**Background**

Switchboard builders and steel fitters punch bolt holes in copper and aluminium busbar, flat steel and angle, often on site where no press is at hand. They already own 700 bar hand, foot or electric pumps. They need a portable hydraulic hole puncher head that works from such a pump.

**Goals**

- Punch a 20.5 mm round hole in mild steel to 6 mm and copper to 10 mm. Smaller tool sizes will follow.
- Put at least 270 kN on the work at 700 bar, twice what the heaviest hole needs, for blunt tools and tougher plate.
- Reach a hole centre 70 mm from the edge of a flat bar, and 30 mm from the down-turned leg of an angle.
- Leave at least 12 mm for the work to slide in, and let the user line up on a centre mark before the cut.
- Free the work and reopen without help once the pump is released.
- Finish a stroke within 40 strokes of a hand pump that gives 2.5 cm³ each.
- Let the user change tools with hand tools, without opening the oil side.

**Constraints**

- The pump has one hose and a release valve. Its hose end screws onto an M18 x 1.5 coupler nose. The pump's relief valve limits pressure to 700 bar.
- A stall at full pressure must leave no permanent set.
- One person carries it: under 25 kg. It stows in a chest 280 x 150 x 420 mm inside, and stands unaided on a bench.
- Site dust and metal chips must stay out of the oil.
- 2,000 a year, at a middle price: sound trade equipment, not a premium tool.
- We have general machining, fabrication, grinding, moulding and assembly, and regular suppliers of castings, forgings, plastics, sheet metal, heat treatment, finishes and standard hydraulic parts.

**Design reasoning**

**1. Force and oil set the bore**

Mild steel shears at about 350 MPa, so the heaviest hole takes π × 20.5 × 6 × 350 = 135 kN. The brief wants 270 kN at the work, and the return spring will take some 16 kN of the ram's push late in the cut.

- A 70 mm bore gives 3,848 mm² × 70 MPa = 269 kN before the spring. It misses.
- A 76 mm bore gives 317.5 kN. That leaves 305 kN as the punch meets 6 mm plate, and 300 kN at the end of the stroke.
- Forty pump strokes give 100 cm³. With the 19 mm stroke below, that limits the bore to about 82 mm.

I take 76 mm: 4,536 mm² × 19 mm = 86 cm³, or 35 pump strokes.

**2. Nineteen millimetres of travel**

The stripper stands 14 mm over the die, so 10 mm copper slides in with 4 mm to spare. The punch face rests 3 mm above the stripper's underside and must end 2 mm inside the die, past its 1.5 mm land, so that the slug is pushed through. 14 + 3 + 2 = 19 mm.

**3. A frame that reaches round the bar**

A frame with a column on each side would be lighter for its force, but a wide bar could not enter from its edge. The frame is therefore a C, with its throat 85 mm behind the ram's axis. The throat is round, so a plate lying on the die reaches 79 mm.

The throat sees about 1,000 MPa at 305 kN, an estimate still to be tested. Welded S355 is guaranteed to 355 MPa yield at most and would need about three times the section modulus, which the mass limit does not allow. I choose forged 42CrMo4 at 44 HRC, which yields at about 1,270 MPa.

Tension is highest at the inside of the throat, so much of the metal goes there: a rim 80 mm across and 29 mm deep at the middle plane. Behind it a 28 mm web, with four pockets and three ribs a side, joins the rim to the outer edge. The jaw ends 24.5 mm in front of the axis and the foot 25 mm, so an angle's leg hangs in front of both.

**4. One spring opens the tool and strips the work**

A double-acting ram would need a second hose and a reversing valve, and the pumps have neither. A spring under the piston returns the ram.

Stripping takes about 5% of the cutting force, 6.8 kN. A bought die spring, 63 x 115 and 620 N/mm, is fitted at 105.5 mm:

- at rest: 9.5 mm × 620 = 5.9 kN
- as the punch leaves a plate held against the stripper: 12.5 mm × 620 = 7.7 kN
- at full stroke: 28.5 mm × 620 = 17.7 kN

An elastic sleeve round the punch could also strip, but it would hide the mark. I use a fixed steel sleeve on two legs, open 44 mm at the front. The spring holds its head on a lip in the frame's neck. The work can push the stripper up only as hard as the spring pulls the ram, so the head needs no thread to hold it down.

A stop ring ends the stroke. Its 23 mm height stands partly inside the cylinder. As one piece with the frame, it would need a deep groove cut between it and the cylinder's thread.

**5. Ram and cylinder**

Piston and rod are one piece, guided by the 76 mm bore and by the 36 mm hole in the stripper's head. The punch collar bears on 386 mm² of the nose: 305 kN / 386 = 790 MPa. The ram is therefore 42CrMo4 at 46 HRC.

An O-ring of 5.7 mm cord works in 5 mm of radial room, with a back-up ring on its dry side. A key screw in the stripper's head runs in a slot of the rod. It stops both from turning while the punch nut is tightened, and the slot lets the spring room breathe.

The slot has no filter, so grit can get under the piston, and a bare seal would run over it. A rubber wiper in its own 4 mm groove on the piston's dry side therefore cleans the bore ahead of the seal. With a 6 mm land between the two grooves, piston and cylinder are 10 mm longer for it. Its drag, an estimated 0.1 kN, comes off the stripping force.

The cylinder is a cup of tempered 42CrMo4 with a 12 mm wall. Hoop stress at the bore is 70 × (100² + 76²) / (100² − 76²) = 261 MPa. It screws into the frame on M95 x 2 with 14.5 mm engaged.

The cylinder's roof corner sees an estimated 470 MPa, which leaves little margin in the softest tempered bar, at about 550 MPa yield. The rough-turned cup is therefore hardened and tempered to at least 750 MPa yield, 750 / 470 = 1.6, at the price of one more heat treatment.

**6. Punch and die**

Both are D2 at 60 HRC. The die hole is 21.5 mm, 0.5 mm a side. The C opens under load and carries the die off the ram's axis by an estimated 0.17 mm on the heaviest hole and 0.4 mm at full force. A tighter hole could let the edges meet.

A nut with four bar holes traps the punch. The shank is only 10 mm long, so punch and nut drop 12 mm and come out between the stripper's legs. The die then lifts out the same way. A slug falls through the jaw and a 28 mm hole in the foot.

**7. Hose and handle**

A coupler on top would add about 50 mm below a 52 mm handle: 327 + 50 + 52 = 429 mm, which is too tall for the 420 mm chest and puts the hose in the grip. The port faces the back instead, where coupler and cap stay within the frame's length. An adapter carries the bought check-valve coupler and gives the dust cap a ring to snap over.

**8. Making 2,000 a year**

- Frame: drop forged on its side, parted in the middle plane, with draft and blends. Throat, sole and seats are machined, and the seats ground after hardening.
- Cylinder, stripper, stop ring, nut and adapter: turned. The cylinder is hardened and tempered after rough turning, before its threads and bore are finished. Its bore is honed, with a relief at its closed end.
- Ram, punch and die: turned, hardened and ground. Ram and punch have radii at their shoulders.
- Handle: flat S355 bar, pierced, bent and powder coated.
- Dust cap: moulded TPE. Label: laser-cut aluminium foil, rolled to the cylinder.
- Bought: return spring, O-rings, back-up ring, piston wiper, key screw, die screw, handle bolts and coupler.

**9. Assembly**

1. Fit wiper, back-up ring and O-ring to the ram.
2. Press the stop ring into the frame. Lower in the stripper and start the key screw, clear of the rod's bore.
3. Drop in spring and ram.
4. Screw on the cylinder. Its thread catches while the spring is free, and the last five turns preload it.
5. Turn the ram until the dog finds its slot, then tighten the key screw.
6. Fit adapter, coupler, dust cap, handle and label.
7. Fit the die and its screw, then punch, O-ring and nut together.
8. Bleed and test.

**10. Check against the brief**

- 20.5 mm hole in 6 mm steel and 10 mm copper: force met, 135 kN for the steel and π × 20.5 × 10 × 200 = 129 kN for the copper, against 300 kN; cut quality to be tested.
- 270 kN: met, 300 kN at the lowest point.
- Reach of 70 mm: met, 79 mm. Angle leg at 30 mm: met, 25 mm.
- Opening of 12 mm: met, 14 mm. Lining up: met without a guard; the punch's point comes down while the work is still free. To be checked again through the guard.
- Reopening and stripping: 7.7 kN against 6.8 kN; to be tested with seal and wiper drag and hose back-pressure. Just 2 bar in the bore takes up the difference; if they come to more, the spring must be stronger.
- 40 pump strokes: met, 35.
- Tool change: met as modelled; the oil side stays closed. Whether punch and die still come out past the guard is open.
- M18 x 1.5 nose, one hose: met.
- Stall without set: to be tested. The throat has a factor of about 1.3, and the blend under the jaw reaches an estimated 1,200 MPa in compression, a factor of only 1.06. That blend needs a larger radius or more metal, unless a closer stress calculation shows a sound margin.
- Under 25 kg: met, about 21 kg. Chest: met, 236 x 125 x 379 mm.
- Stands unaided: to be tested on the 173 x 82 mm foot.
- Dust: to be tested. Cap and check valve close the port, and the wiper cleans the bore ahead of the piston seal. The slot that lets the spring room breathe has no filter, so grit can still reach the piston's dry side. If any passes the wiper, the slot must get a filter.
- Middle price: not costed; suppliers' prices at 2,000 a year are still to be asked for.

Trade-offs, of which only the handle's is settled:

- Full force is for the odd stall, not for every hole. But the brief also wants it for blunt tools and tougher plate, so the frame's fatigue life at that force has to be worked out before release.
- The handle stands over the ram, ahead of the centre of mass, so the tool hangs tilted when carried.
- The spring uses 28.5 of its 28.75 mm maximum travel. Tolerances can take the last 0.25 mm, and its life there isn't shown: its maker must confirm both, or spring and room must be longer.
- At full force the die's shift uses 0.4 of its 0.5 mm clearance, and the play in the fits takes much of the rest. Contact in a stall is to be tested; if the edges can meet, the die hole must be wider or the C stiffer.

**11. Fingers**

Keeping fingers out is missed, and this holds up the tool's release. The model that follows has no guard. A 14 mm gap admits a finger, and only the slow stroke and the legs protect it. Before the stroke, a clear guard must close what the work leaves of the gap, yet let the work slide to its mark; how it opens for the work and for a tool change has to be worked out.

design.py (build123d, millimetres) builds the pieces and their assembly, and ends with product, the parts list, where each made piece names the folder of its shop programs. Its other words: bodies: what moves as one, the first standing still; joins: how the copies of a body hold; joints: a tree, each at 0 in the pose drawn; holds_by: the pair that keeps a setting, or hand, or load; flexible: thin and springy; stops: copies that meet at the end of a range; springs: their two ends; order: each copy with the way it comes from, and how far; show: about six seconds of the product at work; in_place: wound, tied or threaded where it sits; yearly: how many are made in a year; spec: the ratings, loads, sizes and flows of such a product.

FILE: design.py
"""Hydraulic hole puncher head for mild steel to 6 mm and copper to 10 mm: 31 t at 700 bar, single acting, with a spring return and a fixed stripper."""
from functools import cache
from math import hypot, pi, radians, sin, sqrt

from build123d import *


PLAY = 0.04  # off the shaft in a close running fit
BREAK, ROOT_R = 0.5, 0.5  # edge chamfer; inside corners of hardened pieces
STROKE = 19
PRESSURE, FORCE = 700, 305000  # bar and newtons

# Frame: places are (x, z), with the ram's axis at x = 0; HALF sizes count from the parting plane
DRAFT, POCKET_DRAFT, FORGE_STOCK, BLEND_R = 3.5, 15, 4, 3  # for the forging dies; the stock counts at the parting plane
FOOT_BACK, FOOT_FRONT, FOOT_HALF, FOOT_T, FOOT_HOLE = -148, 25, 41, 13.5, 28
POST_BACK, POST_FRONT, POST_HALF = -127, -37, 17
JAW_BOTTOM, JAW_TOP, JAW_BACK, JAW_FRONT, JAW_R = 37.5, 90.5, -22, 24.5, 35
NECK_Z, THROAT_DEPTH, THROAT_R = 147.5, 85, 36  # the depth counts from the ram's axis
THROAT = (THROAT_R - THROAT_DEPTH, NECK_Z - THROAT_R)
RIM_R, RIM_HALF, RIM_TAPER = 65, 40, -42
BACK, BACK_R, BACK_HALF = (-82, 115), 95, 25
POCKET, POCKET_R, WEB_HALF = (-74, 114), 84, 14
RIB_W, RIB_ANGLES = 21, (133, 180, 227)
NECK_D, NECK_STEP, BOSS_D = 84, 2.5, 117
STEP_Z, CONE_Z, BOSS_TOP = 167, 191, 258
LEDGE_Z, LIP_Z, SPRING_ROOM = 230, NECK_Z + 3, 63.5  # the stop ring's ledge, the stripper's lip, the bore between
SLUG_D, SEAT_R = 24, 2  # the slug's way and the corner of the die's seat

# Cylinder: z = 0 under the flange
CYLINDER_D, CYLINDER_H, FLANGE_T = 100, 69, 10
SPANNER_D, SPANNER_DEPTH, SPANNER_ANGLE = 4.5, 6, 49
BORE, ROOF, ROOF_R = 76, 40, 5  # 317 kN, of which the spring takes 12 as the punch meets the work
SPIGOT_L, SPIGOT_THREAD, REGISTER_D, REGISTER_L = 25, (95, 2), 96, 3  # M95 x 2
RECESS_D, RECESS_L, OILWAY_D = 40, 2, 8
PORT_Z, PORT_SEAT, PORT_SEAT_D = 52.5, 48.5, 23
LABEL_Z, LABEL_H, LABEL_T, LABEL_ANGLE = 23, 36, 0.3, 106  # a blank foil

# Both oil joints are ISO 7 R 3/8 in Rc 3/8, taper in taper, wrenched two turns past the gauge plane with sealant
PIPE_THREAD, PIPE_TAPER, GAUGE_L, PIPE_IN, PIPE_L = (16.66, 1.337), 1 / 16, 6.4, 9, 11
STUB_TIP = PIPE_THREAD[0] - GAUGE_L * PIPE_TAPER

# Punch and die
PUNCH_Z, PUNCH_D = 109, 20.5
PUNCH_LAND, STEM_D = 1, PUNCH_D - 0.4  # relieved behind its land, so that the work lets go
STEM_L, COLLAR_D, COLLAR_T, SHANK_D, SHANK_L, POINT_L = 26, 27, 5, 12, 10, 1.5
DIE_TOP, DIE_D, DIE_HOLE = JAW_TOP + 1.5, 38, PUNCH_D + 1
DIE_H, DIE_LAND, DIE_EXIT, DIE_FLAT, DIE_FLAT_W = 18, 1.5, 22.5, 17.5, 8  # the punch pushes the slug right through the land
DIE_Z = DIE_TOP - DIE_H

# Ram: z = 0 at its nose
RAM_Z, PISTON_T = PUNCH_Z + STEM_L + COLLAR_T, 30
RAM_L = BOSS_TOP + ROOF - RAM_Z
ROD_D, ROD_L, NOSE_THREAD, NOSE_L = 36, RAM_L - PISTON_T, (30, 1.5), 12  # M30 x 1.5
CENTRE_D = SHANK_D + 1.6  # a 60 degree centre, which stays as the socket's chamfer
CENTRE_L, SOCKET_L = CENTRE_D * sqrt(3) / 2, SHANK_L + 2
WIPER_D, WIPER_W, WIPER_Z = BORE - 8, 4, ROD_L + 6  # cleans the bore ahead of the seal
GROOVE_D, GROOVE_W, GROOVE_Z = BORE - 10, 8.5, WIPER_Z + WIPER_W + 6
SEAL_BORE, SEAL_CORD, BACKUP_T = 64.6, 5.7, 1.5  # JIS B 2401 P-65, stretched 2%, on a hard back-up ring

# Punch nut: z = 0 underneath
NUT_D, NUT_H, NUT_LIP = 42, 23, 9
NUT_Z = PUNCH_Z + STEM_L - NUT_LIP
WRENCH_D, WRENCH_DEPTH, WRENCH_Z, WRENCH_ANGLE = 6, 6.5, 4.5, 54
RING_BORE, RING_CORD, RING_ROOM = 20, 2.5, 24.4  # the punch's O-ring

# Stripper: z = 0 under its legs. The spring holds its head, which guides the rod, down on the frame's lip
STRIPPER_Z, STRIPPER_D, LEG_GAP, LEG_W, LEG_L = 106, 54, 44, 28, 40
STRIPPER_BORE, HEAD_D, HEAD_Z, HEAD_T = 43, 63, LIP_Z - STRIPPER_Z, 12
STRIPPER_H = HEAD_Z + HEAD_T

# The key screw, DIN 561 M8 x 25, is tight in the stripper's head, and its dog runs in a slot of the rod
KEY_D, KEY_L, KEY_AF, KEY_HEAD, DOG_D, DOG_L = 8, 25, 10, 6, 5.5, 4.3
KEY_Z, KEY_SEAT, KEY_SEAT_D, KEY_HOLE = LIP_Z + HEAD_T / 2, 40, 14, 8.5
SLOT_W, SLOT_DEPTH, SLOT_R = DOG_D + 0.2, 4, 0.5
RAM_SLOT = (NOSE_L - 2.5, KEY_Z - RAM_Z + STROKE + 8)  # ends along the ram; the spring room breathes through it
SET_D, SET_L = 6, 8  # the die's screw, ISO 4026

# Return spring, ISO 10243 extra heavy 63 x 115: 5.9 kN at rest, 7.7 as the punch leaves the work, 17.7 at full stroke
SPRING_D, SPRING_BORE, SPRING_FREE, SPRING_RATE = 60.5, 39.9, 115, 620
SPRING_Z, SPRING_TOP = LIP_Z + HEAD_T, RAM_Z + ROD_L

# Stop ring: pressed into the frame's ledge, it reaches up into the cylinder and ends the stroke
STOP_D, STOP_TIGHT, STOP_Z = BORE - 0.5, 0.08, LEDGE_Z - 4
STOP_SEAT_D, STOP_H = STOP_D - STOP_TIGHT, SPRING_TOP - STROKE - STOP_Z

# Handle and its bolts, ISO 4017 M8 x 16
HANDLE_L, HANDLE_H, HANDLE_W, HANDLE_T, HANDLE_SEAM = 125, 52, 25, 3, 1
BOLT_D, BOLT_L, BOLT_AF, BOLT_HEAD, BOLT_HOLE, BOLT_PITCH = 8, 16, 13, 5.3, 9, 50
TOP_Z, OIL_Z = BOSS_TOP + CYLINDER_H, BOSS_TOP + PORT_Z

# Adapter: z = 0 at the hexagon's face toward the cylinder
ADAPTER_AF, ADAPTER_HEX, ADAPTER_STUB = 28, 9, 19
ADAPTER_X = PIPE_IN - PORT_SEAT - ADAPTER_STUB
ADAPTER_L, ADAPTER_D, ADAPTER_BORE = 18, 25.5, 6
COUPLER_AF, COUPLER_HEX, COUPLER_STUB, COUPLER_L = 21, 6, 10.5, 21
COUPLER_NOSE, COUPLER_Z = (18, 1.5), ADAPTER_L - PIPE_IN + COUPLER_STUB  # M18 x 1.5 for the hose's sleeve
BALL_D, BALL_SEAT, BALL_LIFT = 7, 5, 2
BALL_Z = COUPLER_L - 1 - sqrt(BALL_D**2 - BALL_SEAT**2) / 2

# Dust cap: z = 0 at its mouth
CAP_D, CAP_RIM_D, CAP_DOME_D, CAP_SKIRT, CAP_RIM, CAP_L, CAP_WALL = 31, 35, 24, 17, 3, 34, 2
CAP_BORE, CAP_GROOVE = ADAPTER_D - 0.8, 4  # its bead stretches over the adapter's ring and closes into the groove behind
STRAP_W, STRAP_T, STRAP_RUN, STRAP_SAG, TETHER_Z = 10, 1.6, 13, 10, -12.5  # the soft strap is one even bow

ON_FLOOR = (Align.CENTER, Align.CENTER, Align.MIN)


def turned(*outline):
    """Revolves an outline of (diameter, z) about Z; a third number rounds that corner."""
    with BuildPart() as part:
        with BuildSketch(Plane.XZ) as sketch:
            Polygon(*[(d / 2, z) for d, z, *_ in outline], align=None)
            for d, z, *radius in outline:
                if radius:
                    fillet(sketch.vertices().sort_by_distance((d / 2, z, 0))[0], radius[0])
        revolve(axis=Axis.Z)
    return part.part


def drilled(at, along, d, depth):
    """The room that a 118 degree drill leaves: full size to depth, then its point."""
    return Plane(at, z_dir=along) * turned((0, -1), (d, -1), (d, depth), (0, depth + 0.3 * d))


def round_holes(d, z, start):
    """Mouths and ways in of four radial holes."""
    ways = [Vector(1, 0, 0).rotate(Axis.Z, start + 90 * k) for k in range(4)]
    return [(way * d / 2 + Vector(0, 0, z), -way) for way in ways]


def above(edges, z=0):
    return [edge for edge in edges if edge.center().Z > z + 0.01]


# The frame's features lie as half its forging does: on the parting plane XY, with Y up the frame.
def frame_back():
    """The C and its jaw: a plate that carries three sloping ribs between four pockets."""
    with BuildPart() as ribs:
        with BuildSketch(Plane.XY.offset(BACK_HALF)), Locations(POCKET):
            Circle(POCKET_R - 12)
        with BuildSketch(Plane.XY.offset(RIM_HALF - 4)), Locations(THROAT):
            Circle(RIM_R - 15)
        loft()
        split(bisect_by=Plane.YZ.offset(THROAT[0] - 13), keep=Keep.BOTTOM)
    with BuildPart() as pockets:
        with BuildSketch():
            with Locations(POCKET):
                Circle(POCKET_R)
            with Locations(THROAT):
                Circle(THROAT_R + 8, mode=Mode.SUBTRACT)
                for angle in RIB_ANGLES:
                    Rectangle(2 * BACK_R, RIB_W, rotation=angle, align=(Align.MIN, Align.CENTER), mode=Mode.SUBTRACT)
            with Locations((JAW_BACK - 10, THROAT[1])):  # the jaw's root stays solid
                Rectangle(BACK_R, BACK_R, align=(Align.MIN, Align.MAX), mode=Mode.SUBTRACT)
            split(bisect_by=Plane.YZ.offset(JAW_BACK + 10), keep=Keep.BOTTOM)
        extrude(amount=RIM_HALF - WEB_HALF, taper=POCKET_DRAFT)
        fillet(above(pockets.edges()), BLEND_R + 1)
        mirror(about=Plane.XY.offset(RIM_HALF / 2), mode=Mode.REPLACE)
    with BuildPart() as back:
        with BuildSketch() as outline:
            with BuildLine():
                bow = CenterArc(BACK, BACK_R, 90, 200)
                haunch = IntersectingLine(bow @ 1, bow % 1, Edge.make_line((-BACK_R, JAW_BOTTOM), (0, JAW_BOTTOM)))
                crown = PolarLine(bow @ 0, 10, 0)
                blend = JernArc(crown @ 1, (1, 0), 22, 80)
                Polyline(blend @ 1, (JAW_BACK - 10, (blend @ 1).Y), (JAW_BACK - 10, JAW_TOP + 10), (JAW_R, JAW_TOP + 10), (JAW_R, JAW_BOTTOM), haunch @ 1)
            make_face()
            fillet(outline.vertices().sort_by_distance(haunch @ 1)[0], 30)
        extrude(amount=BACK_HALF, taper=DRAFT)
        with BuildSketch(Plane.XZ.offset(-THROAT[1])):  # the jaw's round nose
            Rectangle(2 * JAW_R, 2 * JAW_R, align=(Align.MIN, Align.CENTER))
            with Locations((JAW_FRONT - JAW_R, 0)):
                Circle(JAW_R, mode=Mode.SUBTRACT)
            split(bisect_by=Plane.YZ.offset(5))
        extrude(amount=THROAT[1], mode=Mode.SUBTRACT)
        fillet(back.edges().group_by(Axis.Z)[-1].sort_by(Axis.X)[-1], 5)
        fillet(back.edges().group_by(Axis.Z)[-1].sort_by(Axis.X)[0], 4)
        add(ribs.part)
        fillet(back.edges(Select.LAST).group_by(Axis.Z)[0].sort_by(Axis.X)[0], 12)
        add(pockets.part, mode=Mode.SUBTRACT)
        with BuildSketch(), Locations(THROAT):  # the rim's place
            Circle(RIM_R - 14)
            split(bisect_by=Plane.YZ.offset(JAW_BACK - 4), keep=Keep.BOTTOM)
        extrude(amount=RIM_HALF, mode=Mode.SUBTRACT)
        walls = back.faces().filter_by(lambda face: abs(face.normal_at().Z - sin(radians(POCKET_DRAFT))) < 0.005)
        lips = above(walls.edges(), BACK_HALF - 0.1)
        fillet([lip for lip in lips if hypot(lip.center().X - THROAT[0], lip.center().Y - THROAT[1]) > RIM_R - 12], BLEND_R)
    return back.part


def frame_rim():
    """The thick rim round the throat; its lower arm narrows into the jaw."""
    with BuildPart() as rim:
        with BuildSketch(), Locations(THROAT):
            Circle(RIM_R)
            Rectangle(RIM_R + 10, RIM_R, align=Align.MIN)
        extrude(amount=RIM_HALF, taper=POCKET_DRAFT)
        split(bisect_by=Plane.YZ.offset(-2), keep=Keep.BOTTOM)
        with BuildSketch(Plane.XZ.offset(-THROAT[1])):
            with BuildLine():
                side = FilletPolyline((-RIM_R, RIM_HALF), (RIM_TAPER, RIM_HALF), (0, BACK_HALF - 8), radius=30)
                Polyline(side @ 0, (0, RIM_HALF + 5), side @ 1)
            make_face()
        extrude(amount=RIM_R + 1, mode=Mode.SUBTRACT)
        fillet(rim.edges().group_by(Axis.Z)[-1].sort_by(Axis.X)[0], BLEND_R)
    return rim.part


def frame_boss():
    """Neck and boss, with stock on top; the neck steps back at its front."""
    top = BOSS_TOP + FORGE_STOCK
    with BuildPart() as step:
        add(turned((NECK_D + 0.5, NECK_Z - 6), (NECK_D + 0.5, STEP_Z, BLEND_R), (NECK_D + 10, STEP_Z + 5), (NECK_D + 10, NECK_Z - 6)))
        split(bisect_by=Plane.YZ)
    with BuildPart() as boss:
        add(turned((0, NECK_Z - 5), (NECK_D, NECK_Z - 5), (NECK_D, CONE_Z, 5), (BOSS_D, CONE_Z + (BOSS_D - NECK_D) / 2, 4), (BOSS_D, top + 1), (0, top + 1)))
        add(Pos(X=-NECK_STEP) * step.part, mode=Mode.SUBTRACT)
        split(bisect_by=Plane.XZ)
        split(bisect_by=Plane.XY.offset(top).rotated((DRAFT - 0.5, 0, 0)), keep=Keep.BOTTOM)
    return boss.part.rotate(Axis.X, -90)


def frame_post():
    """The post that the C stands on; both its ends sweep into the C's outline."""
    with BuildPart() as post:
        with BuildSketch():
            with BuildLine():
                front = ThreePointArc((POST_FRONT + 4, FOOT_T - 3), (POST_FRONT, FOOT_T + 4), (POST_FRONT + 2, FOOT_T + 11))
                toe = TangentArc(front @ 1, (JAW_BACK + 4, JAW_BOTTOM + 0.5), tangent=front % 1)
                rear = ThreePointArc((POST_BACK - 1, FOOT_T - 3), (POST_BACK, FOOT_T + 5), (POST_BACK - 2, FOOT_T + 13))
                heel = TangentArc(rear @ 1, (POST_BACK - 11, JAW_BOTTOM + 1.5), tangent=rear % 1)
                Polyline(toe @ 1, toe @ 1 + (0, 2.5), (BACK[0], JAW_BOTTOM - 8), heel @ 1 + (3, 0), heel @ 1)
                Line(front @ 0, rear @ 0)
            make_face()
        extrude(amount=POST_HALF, taper=DRAFT)
        fillet([post.edges().sort_by_distance(arc @ 0.5 + (0, 0, POST_HALF))[0] for arc in (front, rear)], BLEND_R + 1)
    return post.part


def frame_foot():
    """The foot, with stock underneath."""
    with BuildPart() as foot:
        with BuildSketch(), Locations((FOOT_BACK, FOOT_T)):
            Rectangle(FOOT_FRONT - FOOT_BACK, FOOT_T + FORGE_STOCK, align=(Align.MIN, Align.MAX))
        extrude(amount=FOOT_HALF, taper=DRAFT)
        fillet(foot.edges().group_by(Axis.Z)[-1].filter_by(Axis.Y), 5)
        fillet(above(foot.faces().sort_by(Axis.Y)[-1].edges()), BLEND_R)
    return foot.part


def frame_opening():
    """The neck's underside, the throat and the top of the jaw, as milled."""
    with BuildSketch() as opening:
        with BuildLine():
            bow = CenterArc(THROAT, THROAT_R, 90, 180)
            rise = TangentArc(bow @ 1, (JAW_BACK, JAW_TOP), tangent=(1, 0))
            Polyline(rise @ 1, (BOSS_D / 2, JAW_TOP), (BOSS_D / 2, NECK_Z), bow @ 0)
        make_face()
        fillet(opening.vertices().sort_by_distance(rise @ 1)[0], 6)
    return opening.sketch


@cache
def frame_forging():
    with BuildPart() as throat:  # its draft is the stock for milling
        extrude(frame_opening(), amount=NECK_D)
        draft(throat.faces().filter_by(Plane.XY, reverse=True), Plane.XY.offset(RIM_HALF + 12), -DRAFT)
    with BuildPart() as half:
        add(frame_back())
        add(frame_boss())
        fillet(above(half.edges(Select.NEW)), BLEND_R + 1)
        add(frame_rim())
        fillet([edge for edge in above(half.edges(Select.NEW), WEB_HALF - 1) if edge.center().X < RIM_TAPER + 2 or edge.center().Y > NECK_Z], BLEND_R)
        for piece in frame_post(), frame_foot():
            add(piece)
            fillet(above(half.edges(Select.NEW)), BLEND_R)
        add(throat.part, mode=Mode.SUBTRACT)
        fillet(above(half.edges(Select.NEW), 5), 4.5)
        mirror(about=Plane.XY)
    return half.part.rotate(Axis.X, 90)


# Turned outlines, as (diameter, z)
THREAD_TOP, THREAD_END = BOSS_TOP - REGISTER_L - 1.5, LEDGE_Z + 6
FRAME_RELIEF = [(SPIGOT_THREAD[0], THREAD_END), (REGISTER_D + 1, THREAD_END - 1, 2), (REGISTER_D + 1, LEDGE_Z, 2.5)]
FRAME_MOUTH = [(REGISTER_D + 1, BOSS_TOP), (REGISTER_D, BOSS_TOP - BREAK), (REGISTER_D, THREAD_TOP + BREAK), (SPIGOT_THREAD[0], THREAD_TOP)]
FRAME_BORE = [(STOP_SEAT_D + 1, LEDGE_Z), (STOP_SEAT_D, LEDGE_Z - BREAK), (STOP_SEAT_D, STOP_Z, ROOT_R), (SPRING_ROOM, STOP_Z), (SPRING_ROOM, SPRING_Z + 1),
              (HEAD_D, SPRING_Z), (HEAD_D, LIP_Z, ROOT_R), (STRIPPER_D + 1.5, LIP_Z), (STRIPPER_D + 0.5, LIP_Z - BREAK), (STRIPPER_D + 0.5, NECK_Z - 1)]
DIE_SEAT = [(DIE_D + 1, JAW_TOP + 1), (DIE_D + 1, JAW_TOP), (DIE_D, JAW_TOP - BREAK), (DIE_D, DIE_Z, SEAT_R), (SLUG_D, DIE_Z)]

CYLINDER_TOP = [(CYLINDER_D, CYLINDER_H, 2.5), (CYLINDER_D, FLANGE_T, 1), (BOSS_D - 2, FLANGE_T), (BOSS_D, FLANGE_T - 1), (BOSS_D, BREAK)]
SPIGOT_RELIEF = (SPIGOT_THREAD[0] - 3, -REGISTER_L - 4.5, -REGISTER_L, 1.5)  # diameter, both ends, root radius
CYLINDER_SPIGOT = [(SPIGOT_THREAD[0] - 3, -SPIGOT_L), (SPIGOT_THREAD[0], 1.5 - SPIGOT_L), (SPIGOT_THREAD[0], -REGISTER_L),
                   (REGISTER_D - PLAY, BREAK - REGISTER_L), (REGISTER_D - PLAY, 0), (BOSS_D - 1, 0), (BOSS_D, BREAK)]
CYLINDER_BORE = [(BORE + 2.5, -SPIGOT_L), (BORE, 4 - SPIGOT_L)]
HONE_RELIEF = [(BORE, ROOF - ROOF_R - 1.2), (BORE + 0.4, ROOF - ROOF_R - 0.2), (BORE + 0.4, ROOF, ROOF_R), (RECESS_D, ROOF)]

NOSE_RELIEF = (NOSE_THREAD[0] - 2.2, 2.65)
RAM_ROD = [(NOSE_THREAD[0] - 2, 0), (NOSE_THREAD[0], 1), (NOSE_THREAD[0], NOSE_L), (ROD_D - PLAY - 1, NOSE_L), (ROD_D - PLAY, NOSE_L + BREAK),
           (ROD_D - PLAY, ROD_L, 2), (BORE - PLAY - 1, ROD_L), (BORE - PLAY, ROD_L + BREAK)]
RAM_GROOVES = [(NOSE_RELIEF[0], NOSE_L - NOSE_RELIEF[1], NOSE_L), (WIPER_D, WIPER_Z, WIPER_Z + WIPER_W), (GROOVE_D, GROOVE_Z, GROOVE_Z + GROOVE_W)]
RAM_HEAD = [(BORE - 2 * ROOF_R, RAM_L), (BORE - PLAY, RAM_L - ROOF_R + 1), RAM_ROD[-1]]  # clear of the roof's corner

STRIPPER_OUT = [(STRIPPER_D - 1, 0), (STRIPPER_D, BREAK), (STRIPPER_D, HEAD_Z, ROOT_R), (HEAD_D - PLAY - 1.6, HEAD_Z), (HEAD_D - PLAY, HEAD_Z + 0.8),
                (HEAD_D - PLAY, STRIPPER_H - BREAK), (HEAD_D - PLAY - 1, STRIPPER_H)]
STRIPPER_IN = [(STRIPPER_BORE, 0), (STRIPPER_BORE, HEAD_Z), (ROD_D, HEAD_Z), (ROD_D, STRIPPER_H - BREAK), (ROD_D + 1, STRIPPER_H)]

STOP_OUT = [(STOP_D - 1.6, 0), (STOP_D, 0.8), (STOP_D, STOP_H - BREAK), (STOP_D - 1, STOP_H)]
STOP_IN = [(SPRING_ROOM, 0), (SPRING_ROOM, STOP_H - 1.5), (SPRING_ROOM + 1, STOP_H)]

NUT_OUT = [(NUT_D - 1, NUT_H), (NUT_D, NUT_H - BREAK), (NUT_D, BREAK), (NUT_D - 1, 0)]
NUT_IN = [(NOSE_THREAD[0], NUT_H), (NOSE_THREAD[0], NUT_LIP), (RING_ROOM, NUT_LIP), (RING_ROOM, NUT_LIP - 3.2), (PUNCH_D + 0.5, NUT_LIP - 3.2), (PUNCH_D + 0.5, 0)]
WRENCH_HOLES = [(*hole, WRENCH_D, WRENCH_DEPTH) for hole in round_holes(NUT_D, WRENCH_Z, WRENCH_ANGLE)]
NUT_RELIEF = (NOSE_THREAD[0] + 0.5, 3.15)

PUNCH_STEM = [(0, -POINT_L), (3 * POINT_L, 0), (PUNCH_D, 0), (PUNCH_D, PUNCH_LAND), (STEM_D, PUNCH_LAND + 1), (STEM_D, STEM_L, 2),
              (COLLAR_D, STEM_L), (COLLAR_D, STEM_L + COLLAR_T - BREAK)]
PUNCH_SHANK = [(SHANK_D - PLAY - 2, STEM_L + COLLAR_T + SHANK_L), (SHANK_D - PLAY, STEM_L + COLLAR_T + SHANK_L - 1), (SHANK_D - PLAY, STEM_L + COLLAR_T, 0.6),
               (COLLAR_D - 1, STEM_L + COLLAR_T), PUNCH_STEM[-1]]

DIE_OUT = [(DIE_D - PLAY - 2 * SEAT_R, 0), (DIE_D - PLAY, SEAT_R), (DIE_D - PLAY, DIE_H - 0.8), (DIE_D - PLAY - 1.6, DIE_H)]
DIE_IN = [(DIE_EXIT, 0), (DIE_HOLE, DIE_H - DIE_LAND), (DIE_HOLE, DIE_H)]


def pipe_stub(length):
    """A taper stub that hangs from z = 0."""
    return [(STUB_TIP - 2, -length), (STUB_TIP + PIPE_TAPER, 1 - length), (STUB_TIP + length * PIPE_TAPER, 0)]


ADAPTER_TAIL = [*pipe_stub(ADAPTER_STUB), (ADAPTER_AF - 1, 0), (ADAPTER_AF + 5, 1.5)]
ADAPTER_NOSE = [(ADAPTER_D - 2, ADAPTER_L), (ADAPTER_D, ADAPTER_L - 1), (ADAPTER_D, ADAPTER_HEX), (ADAPTER_AF - 1, ADAPTER_HEX), (ADAPTER_AF + 5, ADAPTER_HEX - 1.5)]

CAP_OUT = [(CAP_D, 0), (CAP_D, CAP_SKIRT), (CAP_RIM_D, CAP_SKIRT, 1), (CAP_RIM_D, CAP_SKIRT + CAP_RIM, 1), (CAP_DOME_D, CAP_SKIRT + CAP_RIM),
           (CAP_DOME_D, CAP_L, 3), (0, CAP_L)]
CAP_IN = [(0, CAP_L - CAP_WALL), (CAP_DOME_D - 2 * CAP_WALL, CAP_L - CAP_WALL, 1), (CAP_DOME_D - 2 * CAP_WALL, CAP_SKIRT), (ADAPTER_D, CAP_SKIRT),
          (ADAPTER_D, CAP_GROOVE), (CAP_BORE, CAP_GROOVE - 0.5), (CAP_BORE, 0)]

# Tapped holes, as (mouth, way in, diameter, length of thread, depth drilled)
DIE_TAP = ((0, BACK_HALF, DIE_Z + DIE_H / 2), (0, -1, 0), SET_D, BACK_HALF - DIE_D / 2 + 3, BACK_HALF - DIE_D / 2 + 5)
KEY_TAP = ((0, HEAD_D / 2, KEY_Z - STRIPPER_Z), (0, -1, 0), KEY_D, (HEAD_D - ROD_D) / 2 + 3, (HEAD_D - ROD_D) / 2 + 5)
BOLT_TAPS = [((0, y, CYLINDER_H), (0, 0, -1), BOLT_D, BOLT_L, BOLT_L + 4) for y in (-BOLT_PITCH / 2, BOLT_PITCH / 2)]
PORT_TAP = ((-PORT_SEAT, 0, PORT_Z), (1, 0, 0), PIPE_THREAD[0], PIPE_L, PIPE_L + 3)
ADAPTER_TAP = ((0, 0, ADAPTER_L), (0, 0, -1), *PORT_TAP[2:])
CORE_DRILL = {SET_D: 5, BOLT_D: 6.8, PIPE_THREAD[0]: 15}


def tapped(at, along, d, length, depth):
    core, end = CORE_DRILL[d], d - length * PIPE_TAPER * (d == PIPE_THREAD[0])
    return Plane(at, z_dir=along) * turned((0, -1), (d, -1), (d, 0), (end, length), (core, length), (core, depth), (0, depth + 0.3 * core))


def band(inner, outer, z, height):
    return turned((inner, z), (outer, z), (outer, z + height), (inner, z + height))


def groove(d, low, high, root):
    return turned((d, low, root), (BOSS_D, low), (BOSS_D, high), (d, high, root))


def hexagon(af, z, height):
    with BuildPart() as part:
        with BuildSketch(Plane.XY.offset(z)):
            RegularPolygon(af / 2, 6, major_radius=False)
        extrude(amount=height)
    return part.part


def make_frame():
    with BuildPart() as frame:
        add(frame_forging())
        split(bisect_by=Plane.XY)
        split(bisect_by=Plane.XY.offset(BOSS_TOP), keep=Keep.BOTTOM)
        with BuildSketch(Plane.XZ):
            add(frame_opening())
        extrude(amount=NECK_D, both=True, mode=Mode.SUBTRACT)
        add(turned((0, BOSS_TOP), *FRAME_MOUTH, *FRAME_RELIEF, *FRAME_BORE, (0, NECK_Z - 1)), mode=Mode.SUBTRACT)
        add(turned((0, JAW_TOP + 1), *DIE_SEAT, (SLUG_D, JAW_BOTTOM - 5), (0, JAW_BOTTOM - 5)), mode=Mode.SUBTRACT)
        Cylinder(FOOT_HOLE / 2, FOOT_T + 1, align=ON_FLOOR, mode=Mode.SUBTRACT)
        with Locations(Plane((0, KEY_SEAT, KEY_Z), z_dir=(0, 1, 0))):
            Cylinder(KEY_SEAT_D / 2, KEY_HEAD, align=ON_FLOOR, mode=Mode.SUBTRACT)
            Hole(KEY_HOLE / 2, KEY_SEAT)
        add(tapped(*DIE_TAP), mode=Mode.SUBTRACT)
    return frame.part


def make_cylinder():
    with BuildPart() as cylinder:
        add(turned((0, CYLINDER_H), *CYLINDER_TOP, *CYLINDER_SPIGOT[-2::-1], *CYLINDER_BORE, *HONE_RELIEF, (RECESS_D, ROOF + RECESS_L), (0, ROOF + RECESS_L)))
        add(groove(*SPIGOT_RELIEF), mode=Mode.SUBTRACT)
        with BuildSketch(Plane(PORT_TAP[0], z_dir=(-1, 0, 0))):
            Circle(PORT_SEAT_D / 2)
        extrude(amount=5, mode=Mode.SUBTRACT)
        add([tapped(*hole) for hole in (PORT_TAP, *BOLT_TAPS)], mode=Mode.SUBTRACT)
        add(drilled(*PORT_TAP[:2], OILWAY_D - 2, PORT_SEAT), mode=Mode.SUBTRACT)
        add(drilled((0, 0, ROOF), (0, 0, 1), OILWAY_D, PORT_Z - ROOF + OILWAY_D / 2), mode=Mode.SUBTRACT)
        add([drilled(*hole, SPANNER_D, SPANNER_DEPTH) for hole in round_holes(BOSS_D, FLANGE_T / 2, SPANNER_ANGLE)], mode=Mode.SUBTRACT)
    return cylinder.part


def make_ram():
    with BuildPart() as slot:
        with BuildSketch(Plane((0, ROD_D / 2 - SLOT_DEPTH, sum(RAM_SLOT) / 2), x_dir=(0, 0, 1), z_dir=(0, 1, 0))):
            SlotOverall(RAM_SLOT[1] - RAM_SLOT[0], SLOT_W)
        extrude(amount=SLOT_DEPTH + 1)
        fillet(slot.faces().sort_by(Axis.Y)[0].edges(), SLOT_R)
    with BuildPart() as ram:
        add(turned((CENTRE_D, 0), *RAM_ROD, *RAM_HEAD[-2::-1], (0, RAM_L), (0, CENTRE_L)))
        add([groove(*sizes, ROOT_R) for sizes in RAM_GROOVES], mode=Mode.SUBTRACT)
        add(drilled((0, 0, 0), (0, 0, 1), SHANK_D, SOCKET_L), mode=Mode.SUBTRACT)
        add(slot.part, mode=Mode.SUBTRACT)
    return ram.part


def make_stripper():
    with BuildPart() as stripper:
        add(turned(*STRIPPER_OUT, *STRIPPER_IN[::-1]))
        with BuildSketch():
            Circle(STRIPPER_D)
            with GridLocations(0, LEG_GAP + LEG_W, 1, 2):
                Rectangle(LEG_W, LEG_W, mode=Mode.SUBTRACT)
        extrude(amount=LEG_L, mode=Mode.SUBTRACT)
        add(tapped(*KEY_TAP), mode=Mode.SUBTRACT)
    return stripper.part


def make_stop_ring():
    return turned(*STOP_OUT, *STOP_IN[::-1])


def make_punch_nut():
    with BuildPart() as nut:
        add(turned(*NUT_OUT, *NUT_IN[::-1]))
        add(band(RING_ROOM, NUT_RELIEF[0], NUT_LIP, NUT_RELIEF[1]), mode=Mode.SUBTRACT)
        add([drilled(*hole) for hole in WRENCH_HOLES], mode=Mode.SUBTRACT)
    return nut.part


def make_punch():
    return turned(*PUNCH_STEM, *PUNCH_SHANK[-2::-1], (0, PUNCH_SHANK[0][1]))


def make_die():
    with BuildPart() as die:
        add(turned(*DIE_OUT, *DIE_IN[::-1]))
        with Locations((0, DIE_FLAT + DIE_D / 2, DIE_H / 2)):
            Box(DIE_D, DIE_D, DIE_FLAT_W, mode=Mode.SUBTRACT)
    return die.part


def make_handle():
    with BuildPart() as handle:
        with BuildSketch(Plane.YZ), Locations((0, HANDLE_H / 2)):
            SlotOverall(HANDLE_L, HANDLE_H)
            SlotOverall(HANDLE_L - 2 * HANDLE_T, HANDLE_H - 2 * HANDLE_T, mode=Mode.SUBTRACT)
        extrude(amount=HANDLE_W / 2, both=True)
        Box(HANDLE_W, HANDLE_SEAM, HANDLE_T, align=ON_FLOOR, mode=Mode.SUBTRACT)
        with GridLocations(0, BOLT_PITCH, 1, 2):
            Hole(BOLT_HOLE / 2, HANDLE_T)
    return handle.part


def make_label():
    with BuildPart() as label:
        with BuildSketch(Plane.XZ.rotated((0, 0, -LABEL_ANGLE / 2))), Locations((CYLINDER_D / 2, 0)):
            Rectangle(LABEL_T, LABEL_H, align=Align.MIN)
        revolve(axis=Axis.Z, revolution_arc=LABEL_ANGLE)
    return label.part


def make_adapter():
    with BuildPart() as adapter:
        add(hexagon(ADAPTER_AF, -ADAPTER_STUB, ADAPTER_STUB + ADAPTER_L))
        add(turned((ADAPTER_BORE, -ADAPTER_STUB), *ADAPTER_TAIL, *ADAPTER_NOSE[::-1], (ADAPTER_BORE, ADAPTER_L)), mode=Mode.INTERSECT)
        add([band(CAP_BORE, ADAPTER_AF, ADAPTER_HEX, CAP_GROOVE), tapped(*ADAPTER_TAP)], mode=Mode.SUBTRACT)
    return adapter.part


def make_dust_cap():
    with BuildPart() as cap:
        add(turned(*CAP_OUT, *CAP_IN))
        add(band(CAP_BORE, CAP_D, TETHER_Z, STRAP_T))
        with BuildSketch(Plane.YZ):
            with Locations((-STRAP_RUN, (CAP_L + TETHER_Z) / 2)):
                Circle((CAP_L - TETHER_Z) / 2)
                Circle((CAP_L - TETHER_Z) / 2 - STRAP_T, mode=Mode.SUBTRACT)
            split(bisect_by=Plane.YZ.offset(-STRAP_RUN), keep=Keep.BOTTOM)
            with Locations((-STRAP_RUN, CAP_L - STRAP_T)):
                Rectangle(STRAP_RUN, STRAP_T, align=Align.MIN)
        extrude(amount=STRAP_W / 2, both=True)
    return cap.part


# Bought parts
def make_coupler():
    with BuildPart() as coupler:
        add(turned((0, -COUPLER_STUB), *pipe_stub(COUPLER_STUB), (COUPLER_NOSE[0], 0), (COUPLER_NOSE[0], COUPLER_L - 1), (COUPLER_NOSE[0] - 2, COUPLER_L), (0, COUPLER_L)))
        add(hexagon(COUPLER_AF, 0, COUPLER_HEX))
        Box(BALL_D + 0.2, BALL_D + 0.2, COUPLER_L - 1, align=ON_FLOOR, mode=Mode.SUBTRACT)  # oil passes the ball in the guide's corners
        Hole(BALL_SEAT / 2)
        with Locations((0, 0, BALL_Z - BALL_D / 2 - BALL_LIFT - 1)):
            Box(BALL_D + 1, 2, 2)  # the ball's stop
    return coupler.part


def make_ball():
    return Sphere(BALL_D / 2)


def make_o_ring(bore, cord):
    return Torus((bore + cord) / 2, cord / 2)


def make_back_up_ring():
    return turned((GROOVE_D, ROOT_R), (GROOVE_D + 2 * ROOT_R, 0), (BORE, 0), (BORE, BACKUP_T), (GROOVE_D, BACKUP_T))


def make_piston_wiper():
    return turned((WIPER_D, ROOT_R), (WIPER_D + 2 * ROOT_R, 0), (BORE, 0), (BORE, WIPER_W), (WIPER_D + 2 * ROOT_R, WIPER_W), (WIPER_D, WIPER_W - ROOT_R))


def make_return_spring():
    return band(SPRING_BORE, SPRING_D, 0, SPRING_TOP - SPRING_Z)


def make_key_screw():
    with BuildPart() as screw:
        add(hexagon(KEY_AF, 0, KEY_HEAD))
        add(turned((0, 0), (KEY_D, 0), (KEY_D, DOG_L - KEY_L), (DOG_D, DOG_L - KEY_L), (DOG_D, -KEY_L), (0, -KEY_L)))
    return screw.part


def make_die_screw():
    with BuildPart() as screw:
        add(turned((0, 0), (SET_D, 0), (SET_D, 0.6 - SET_L), (SET_D - 1.2, -SET_L), (0, -SET_L)))
        add(hexagon(SET_D / 2, -SET_D / 2, SET_D / 2), mode=Mode.SUBTRACT)
    return screw.part


def make_bolt():
    with BuildPart() as bolt:
        add(hexagon(BOLT_AF, 0, BOLT_HEAD))
        add(turned((0, 0), (BOLT_AF, 0), (BOLT_AF + 2, 0.8), (BOLT_AF + 2, BOLT_HEAD - 0.8), (BOLT_AF, BOLT_HEAD), (0, BOLT_HEAD)), mode=Mode.INTERSECT)
        add(turned((0, 0), (BOLT_D, 0), (BOLT_D, 0.6 - BOLT_L), (BOLT_D - 1.2, -BOLT_L), (0, -BOLT_L)))
    return bolt.part


if __name__ == "__main__":
    port = Pos(ADAPTER_X, 0, OIL_Z) * Rot(0, -90, 0)
    bolt = make_bolt()
    assembly = Compound(children=[
        Pos() * make_frame(),  # Frame-1
        Pos(Z=BOSS_TOP) * make_cylinder(),  # Cylinder-1
        Pos(Z=RAM_Z) * make_ram(),  # Ram-1
        Pos(Z=RAM_Z + WIPER_Z) * make_piston_wiper(),  # Piston wiper-1
        Pos(Z=RAM_Z + GROOVE_Z) * make_back_up_ring(),  # Back-up ring-1
        Pos(Z=RAM_Z + GROOVE_Z + BACKUP_T + SEAL_CORD / 2) * make_o_ring(SEAL_BORE, SEAL_CORD),  # Piston O-ring-1
        Pos(Z=STOP_Z) * make_stop_ring(),  # Stop ring-1
        Pos(Z=SPRING_Z) * make_return_spring(),  # Return spring-1
        Pos(Z=STRIPPER_Z) * make_stripper(),  # Stripper-1
        Pos(0, KEY_SEAT, KEY_Z) * Rot(-90, 0, 0) * make_key_screw(),  # Key screw-1
        Pos(Z=PUNCH_Z) * make_punch(),  # Punch-1
        Pos(Z=NUT_Z + NUT_LIP - 1.9) * make_o_ring(RING_BORE, RING_CORD),  # Punch O-ring-1
        Pos(Z=NUT_Z) * make_punch_nut(),  # Punch nut-1
        Pos(Z=DIE_Z) * make_die(),  # Die-1
        Pos(0, DIE_FLAT + SET_L, DIE_Z + DIE_H / 2) * Rot(-90, 0, 0) * make_die_screw(),  # Die screw-1
        Pos(Z=TOP_Z) * make_handle(),  # Handle-1
        *[Pos(0, y, TOP_Z + HANDLE_T) * bolt for y in (-BOLT_PITCH / 2, BOLT_PITCH / 2)],  # Handle bolt, thread lock
        Pos(Z=BOSS_TOP + LABEL_Z) * make_label(),  # Label-1
        port * Rot(Z=STRAP_SAG) * make_adapter(),  # Adapter-1
        port * Pos(Z=COUPLER_Z) * make_coupler(),  # Coupler-1
        port * Pos(Z=COUPLER_Z + BALL_Z) * make_ball(),  # Coupler ball-1
        port * Pos(Z=ADAPTER_HEX) * Rot(Z=-STRAP_SAG) * make_dust_cap(),  # Dust cap-1
    ])


def thread(male, size, start, end):
    return {"male": male, "d": size[0], "pitch": size[1], "from": start, "to": end}


def made(folder, material, finish, *threads):
    return {"folder": folder, "material": material, "finish": finish, "threads": list(threads)}


UP, DOWN, REAR = [0, 0, 1], [0, 0, -1], [-1, 0, 0]
COUPLER = "hydraulic quick coupler, male half with check ball, R 3/8, 700 bar"
product = {
    "name": "Hydraulic hole puncher head",
    "yearly": 2000,
    "pieces": {
        "Frame": made("frame", "alloy steel 42CrMo4", "#fdb91e paint", thread(False, SPIGOT_THREAD, [0, 0, THREAD_TOP], [0, 0, THREAD_END])),
        "Cylinder": made("cylinder", "alloy steel 42CrMo4", "blackened steel", thread(True, SPIGOT_THREAD, [0, 0, -SPIGOT_L], [0, 0, SPIGOT_RELIEF[1]]),
                         thread(False, PIPE_THREAD, PORT_TAP[0], [PIPE_L - PORT_SEAT, 0, PORT_Z])),
        "Ram": made("ram", "alloy steel 42CrMo4", "steel", thread(True, NOSE_THREAD, [0, 0, 0], [0, 0, NOSE_L - NOSE_RELIEF[1]])),
        "Stripper": made("stripper", "steel C45", "blackened steel"),
        "Stop ring": made("stop_ring", "alloy steel 42CrMo4", "steel"),
        "Punch nut": made("punch_nut", "alloy steel 42CrMo4", "zinc steel", thread(False, NOSE_THREAD, [0, 0, NUT_LIP + NUT_RELIEF[1]], [0, 0, NUT_H])),
        "Punch": made("punch", "tool steel D2", "blackened steel"),
        "Die": made("die", "tool steel D2", "blackened steel"),
        "Handle": made("handle", "structural steel S355", "#cf2029 paint"),
        "Label": made("label", "aluminium 1050-H14", "#35343a paint"),
        "Adapter": made("adapter", "steel C45", "zinc steel", thread(True, PIPE_THREAD, [0, 0, -ADAPTER_STUB], [0, 0, PIPE_L - ADAPTER_STUB]),
                        thread(False, PIPE_THREAD, ADAPTER_TAP[0], [0, 0, ADAPTER_L - PIPE_L])),
        "Dust cap": made("dust_cap", "TPE", "#fdd017 plastic"),
        "Piston O-ring": {"bought": "ORING 64.6x5.7", "material": "rubber NBR"},  # 90 Shore A
        "Punch O-ring": {"bought": "ORING 20x2.5", "material": "rubber NBR"},
        "Piston wiper": {"bought": "piston wiper ring 68 x 76 x 4, lip toward the dry side", "material": "rubber NBR", "finish": "#35343a plastic", "grams": 4, "flexible": True},
        "Back-up ring": {"bought": "back-up ring 66 x 76 x 1.5, scarf cut, polyamide for 700 bar", "material": "PA6", "finish": "white plastic", "grams": 1.9, "flexible": True},
        "Return spring": {"bought": f"die spring extra heavy duty, hole 63, rod 38, {SPRING_FREE} long, {SPRING_RATE} N/mm", "material": "spring steel", "finish": "yellow", "grams": 950},
        "Key screw": {"bought": "hexagon set screw with dog point DIN 561 M8x25, 10.9", "material": "steel", "finish": "blackened steel", "grams": 12,
                      "threads": [thread(True, (KEY_D, 1.25), [0, 0, 0], [0, 0, DOG_L - KEY_L])]},
        "Die screw": {"bought": "ISO4026 M6x8"},
        "Handle bolt, thread lock": {"bought": "ISO4017 M8x16", "finish": "zinc steel"},
        "Coupler": {"bought": COUPLER, "material": "steel", "finish": "zinc steel", "grams": 52,
                    "threads": [thread(True, PIPE_THREAD, [0, 0, 0], [0, 0, -COUPLER_STUB]), thread(True, COUPLER_NOSE, [0, 0, COUPLER_HEX], [0, 0, COUPLER_L])]},
        "Coupler ball": {"bought": COUPLER, "material": "steel", "finish": "steel", "grams": 1.4},
    },
    "bodies": {"frame": [],
               "ram": ["Ram-1", "Piston wiper-1", "Back-up ring-1", "Piston O-ring-1", "Punch-1", "Punch O-ring-1", "Punch nut-1"],
               "ball": ["Coupler ball-1"]},
    # The cap is pulled off for the hose and then hangs by its strap; the O-ring is only stretched into its groove
    "joins": [["Label-1", "Cylinder-1", "glue"], ["Dust cap-1", "Adapter-1", "snap"], ["Piston O-ring-1", "Ram-1", "press"], ["Stop ring-1", "Frame-1", "press"]],
    "joints": [{"name": "ram", "type": "slide", "on": "frame", "moves": "ram", "at": [0, 0, SPRING_TOP], "axis": DOWN, "range": [0, STROKE]},
               # The hose's half pushes the ball open; the coupler's own spring and the oil shut it
               {"name": "check valve", "type": "slide", "on": "frame", "moves": "ball", "at": [ADAPTER_X - COUPLER_Z - BALL_Z, 0, OIL_Z],
                "axis": [1, 0, 0], "range": [0, BALL_LIFT], "holds_by": "load"}],
    "stops": [{"joint": "ram", "at": 0, "between": ["Ram-1", "Cylinder-1"]},
              {"joint": "ram", "at": STROKE, "between": ["Ram-1", "Stop ring-1"]},
              *[{"joint": "check valve", "at": at, "between": ["Coupler ball-1", "Coupler-1"]} for at in (0, BALL_LIFT)]],
    "springs": [{"copy": "Return spring-1", "from": ["frame", [0, 0, SPRING_Z]], "to": ["ram", [0, 0, SPRING_TOP]]}],
    # The cylinder's thread catches while the spring is still free, and its last five turns preload it. Threaded pieces are screwed along their moves
    "order": [
        {"group": "ram unit", "steps": [
            {"put": ["Ram-1"]},
            {"put": ["Piston wiper-1"], "in_place": "opened"},
            {"put": ["Back-up ring-1"], "in_place": "opened"},
            {"put": ["Piston O-ring-1"], "in_place": "opened"}]},
        {"group": "tool", "steps": [
            {"put": ["Punch nut-1"]},
            {"put": ["Punch O-ring-1"], "from": UP, "travel": 25},
            {"put": ["Punch-1"], "from": UP, "travel": 45}]},
        {"put": ["Frame-1"]},
        {"put": ["Stop ring-1"], "from": UP, "travel": 40},
        {"put": ["Stripper-1"], "from": UP, "travel": 160},
        {"put": ["Return spring-1"], "from": UP, "travel": 105},
        {"put": ["@ram unit"], "from": UP, "travel": 140},
        {"put": ["Cylinder-1"], "from": UP, "travel": 70},
        {"put": ["Key screw-1"], "from": [0, 1, 0], "travel": 30},  # the ram is turned until the dog finds its slot
        {"put": ["Adapter-1"], "from": REAR, "travel": 20},
        {"put": ["Coupler-1", "Coupler ball-1"], "from": REAR, "travel": 15},
        {"put": ["Dust cap-1"], "from": REAR, "travel": 50},  # its tether ring is stretched over the hexagon
        {"put": ["Handle-1"], "from": UP, "travel": 10},
        {"put": ["Handle bolt, thread lock-1", "Handle bolt, thread lock-2"], "path": [[0, 0, 18], [30, 0, 0]]},
        {"put": ["Label-1"], "from": [1, 0, 0], "travel": 30},
        {"put": ["Die-1"], "path": [[0, 0, DIE_H + 1], [70, 0, 0]]},
        {"put": ["Die screw-1"], "from": [0, 1, 0], "travel": 15},
        {"put": ["@tool"], "path": [[0, 0, -12], [70, 0, 0]]}],
    "spec": {"size": [236, HANDLE_L, TOP_Z + HANDLE_H], "grams": 21300,
             "mates": [["Coupler-1", "M18x1.5", [ADAPTER_X - COUPLER_Z - COUPLER_L, 0, OIL_Z], REAR]],
             "work": [{"drive": "ram", "by": "fluid", "out": "ram", "travel": STROKE, "newtons": FORCE, "rated": round(PRESSURE / 10 * pi * BORE**2 / 4)}],
             "loads": [{"in": "Cylinder-1", "bar": PRESSURE},
                       {"on": "Die-1", "newtons": FORCE, "way": DOWN, "at": [0, 0, DIE_TOP]},
                       {"on": "Punch-1", "newtons": FORCE, "way": UP, "at": [0, 0, PUNCH_Z]},
                       {"on": "Handle-1", "newtons": 200, "way": UP, "at": [0, 0, TOP_Z + HANDLE_H]}],
             "flows": [{"of": "oil", "bar": PRESSURE, "in": [ADAPTER_X - COUPLER_Z - COUPLER_L + 0.1, 0, OIL_Z], "out": [0, 0, BOSS_TOP + ROOF + RECESS_L / 2],
                        "open": {"check valve": BALL_LIFT}, "shut": {"check valve": 0}, "bore": 3}]},
    "show": [{"move": {"ram": STROKE}, "seconds": 2}, {"move": {"ram": 0}, "seconds": 1}, {"move": {"ram": STROKE}, "seconds": 2}, {"move": {"ram": 0}, "seconds": 1}],
}
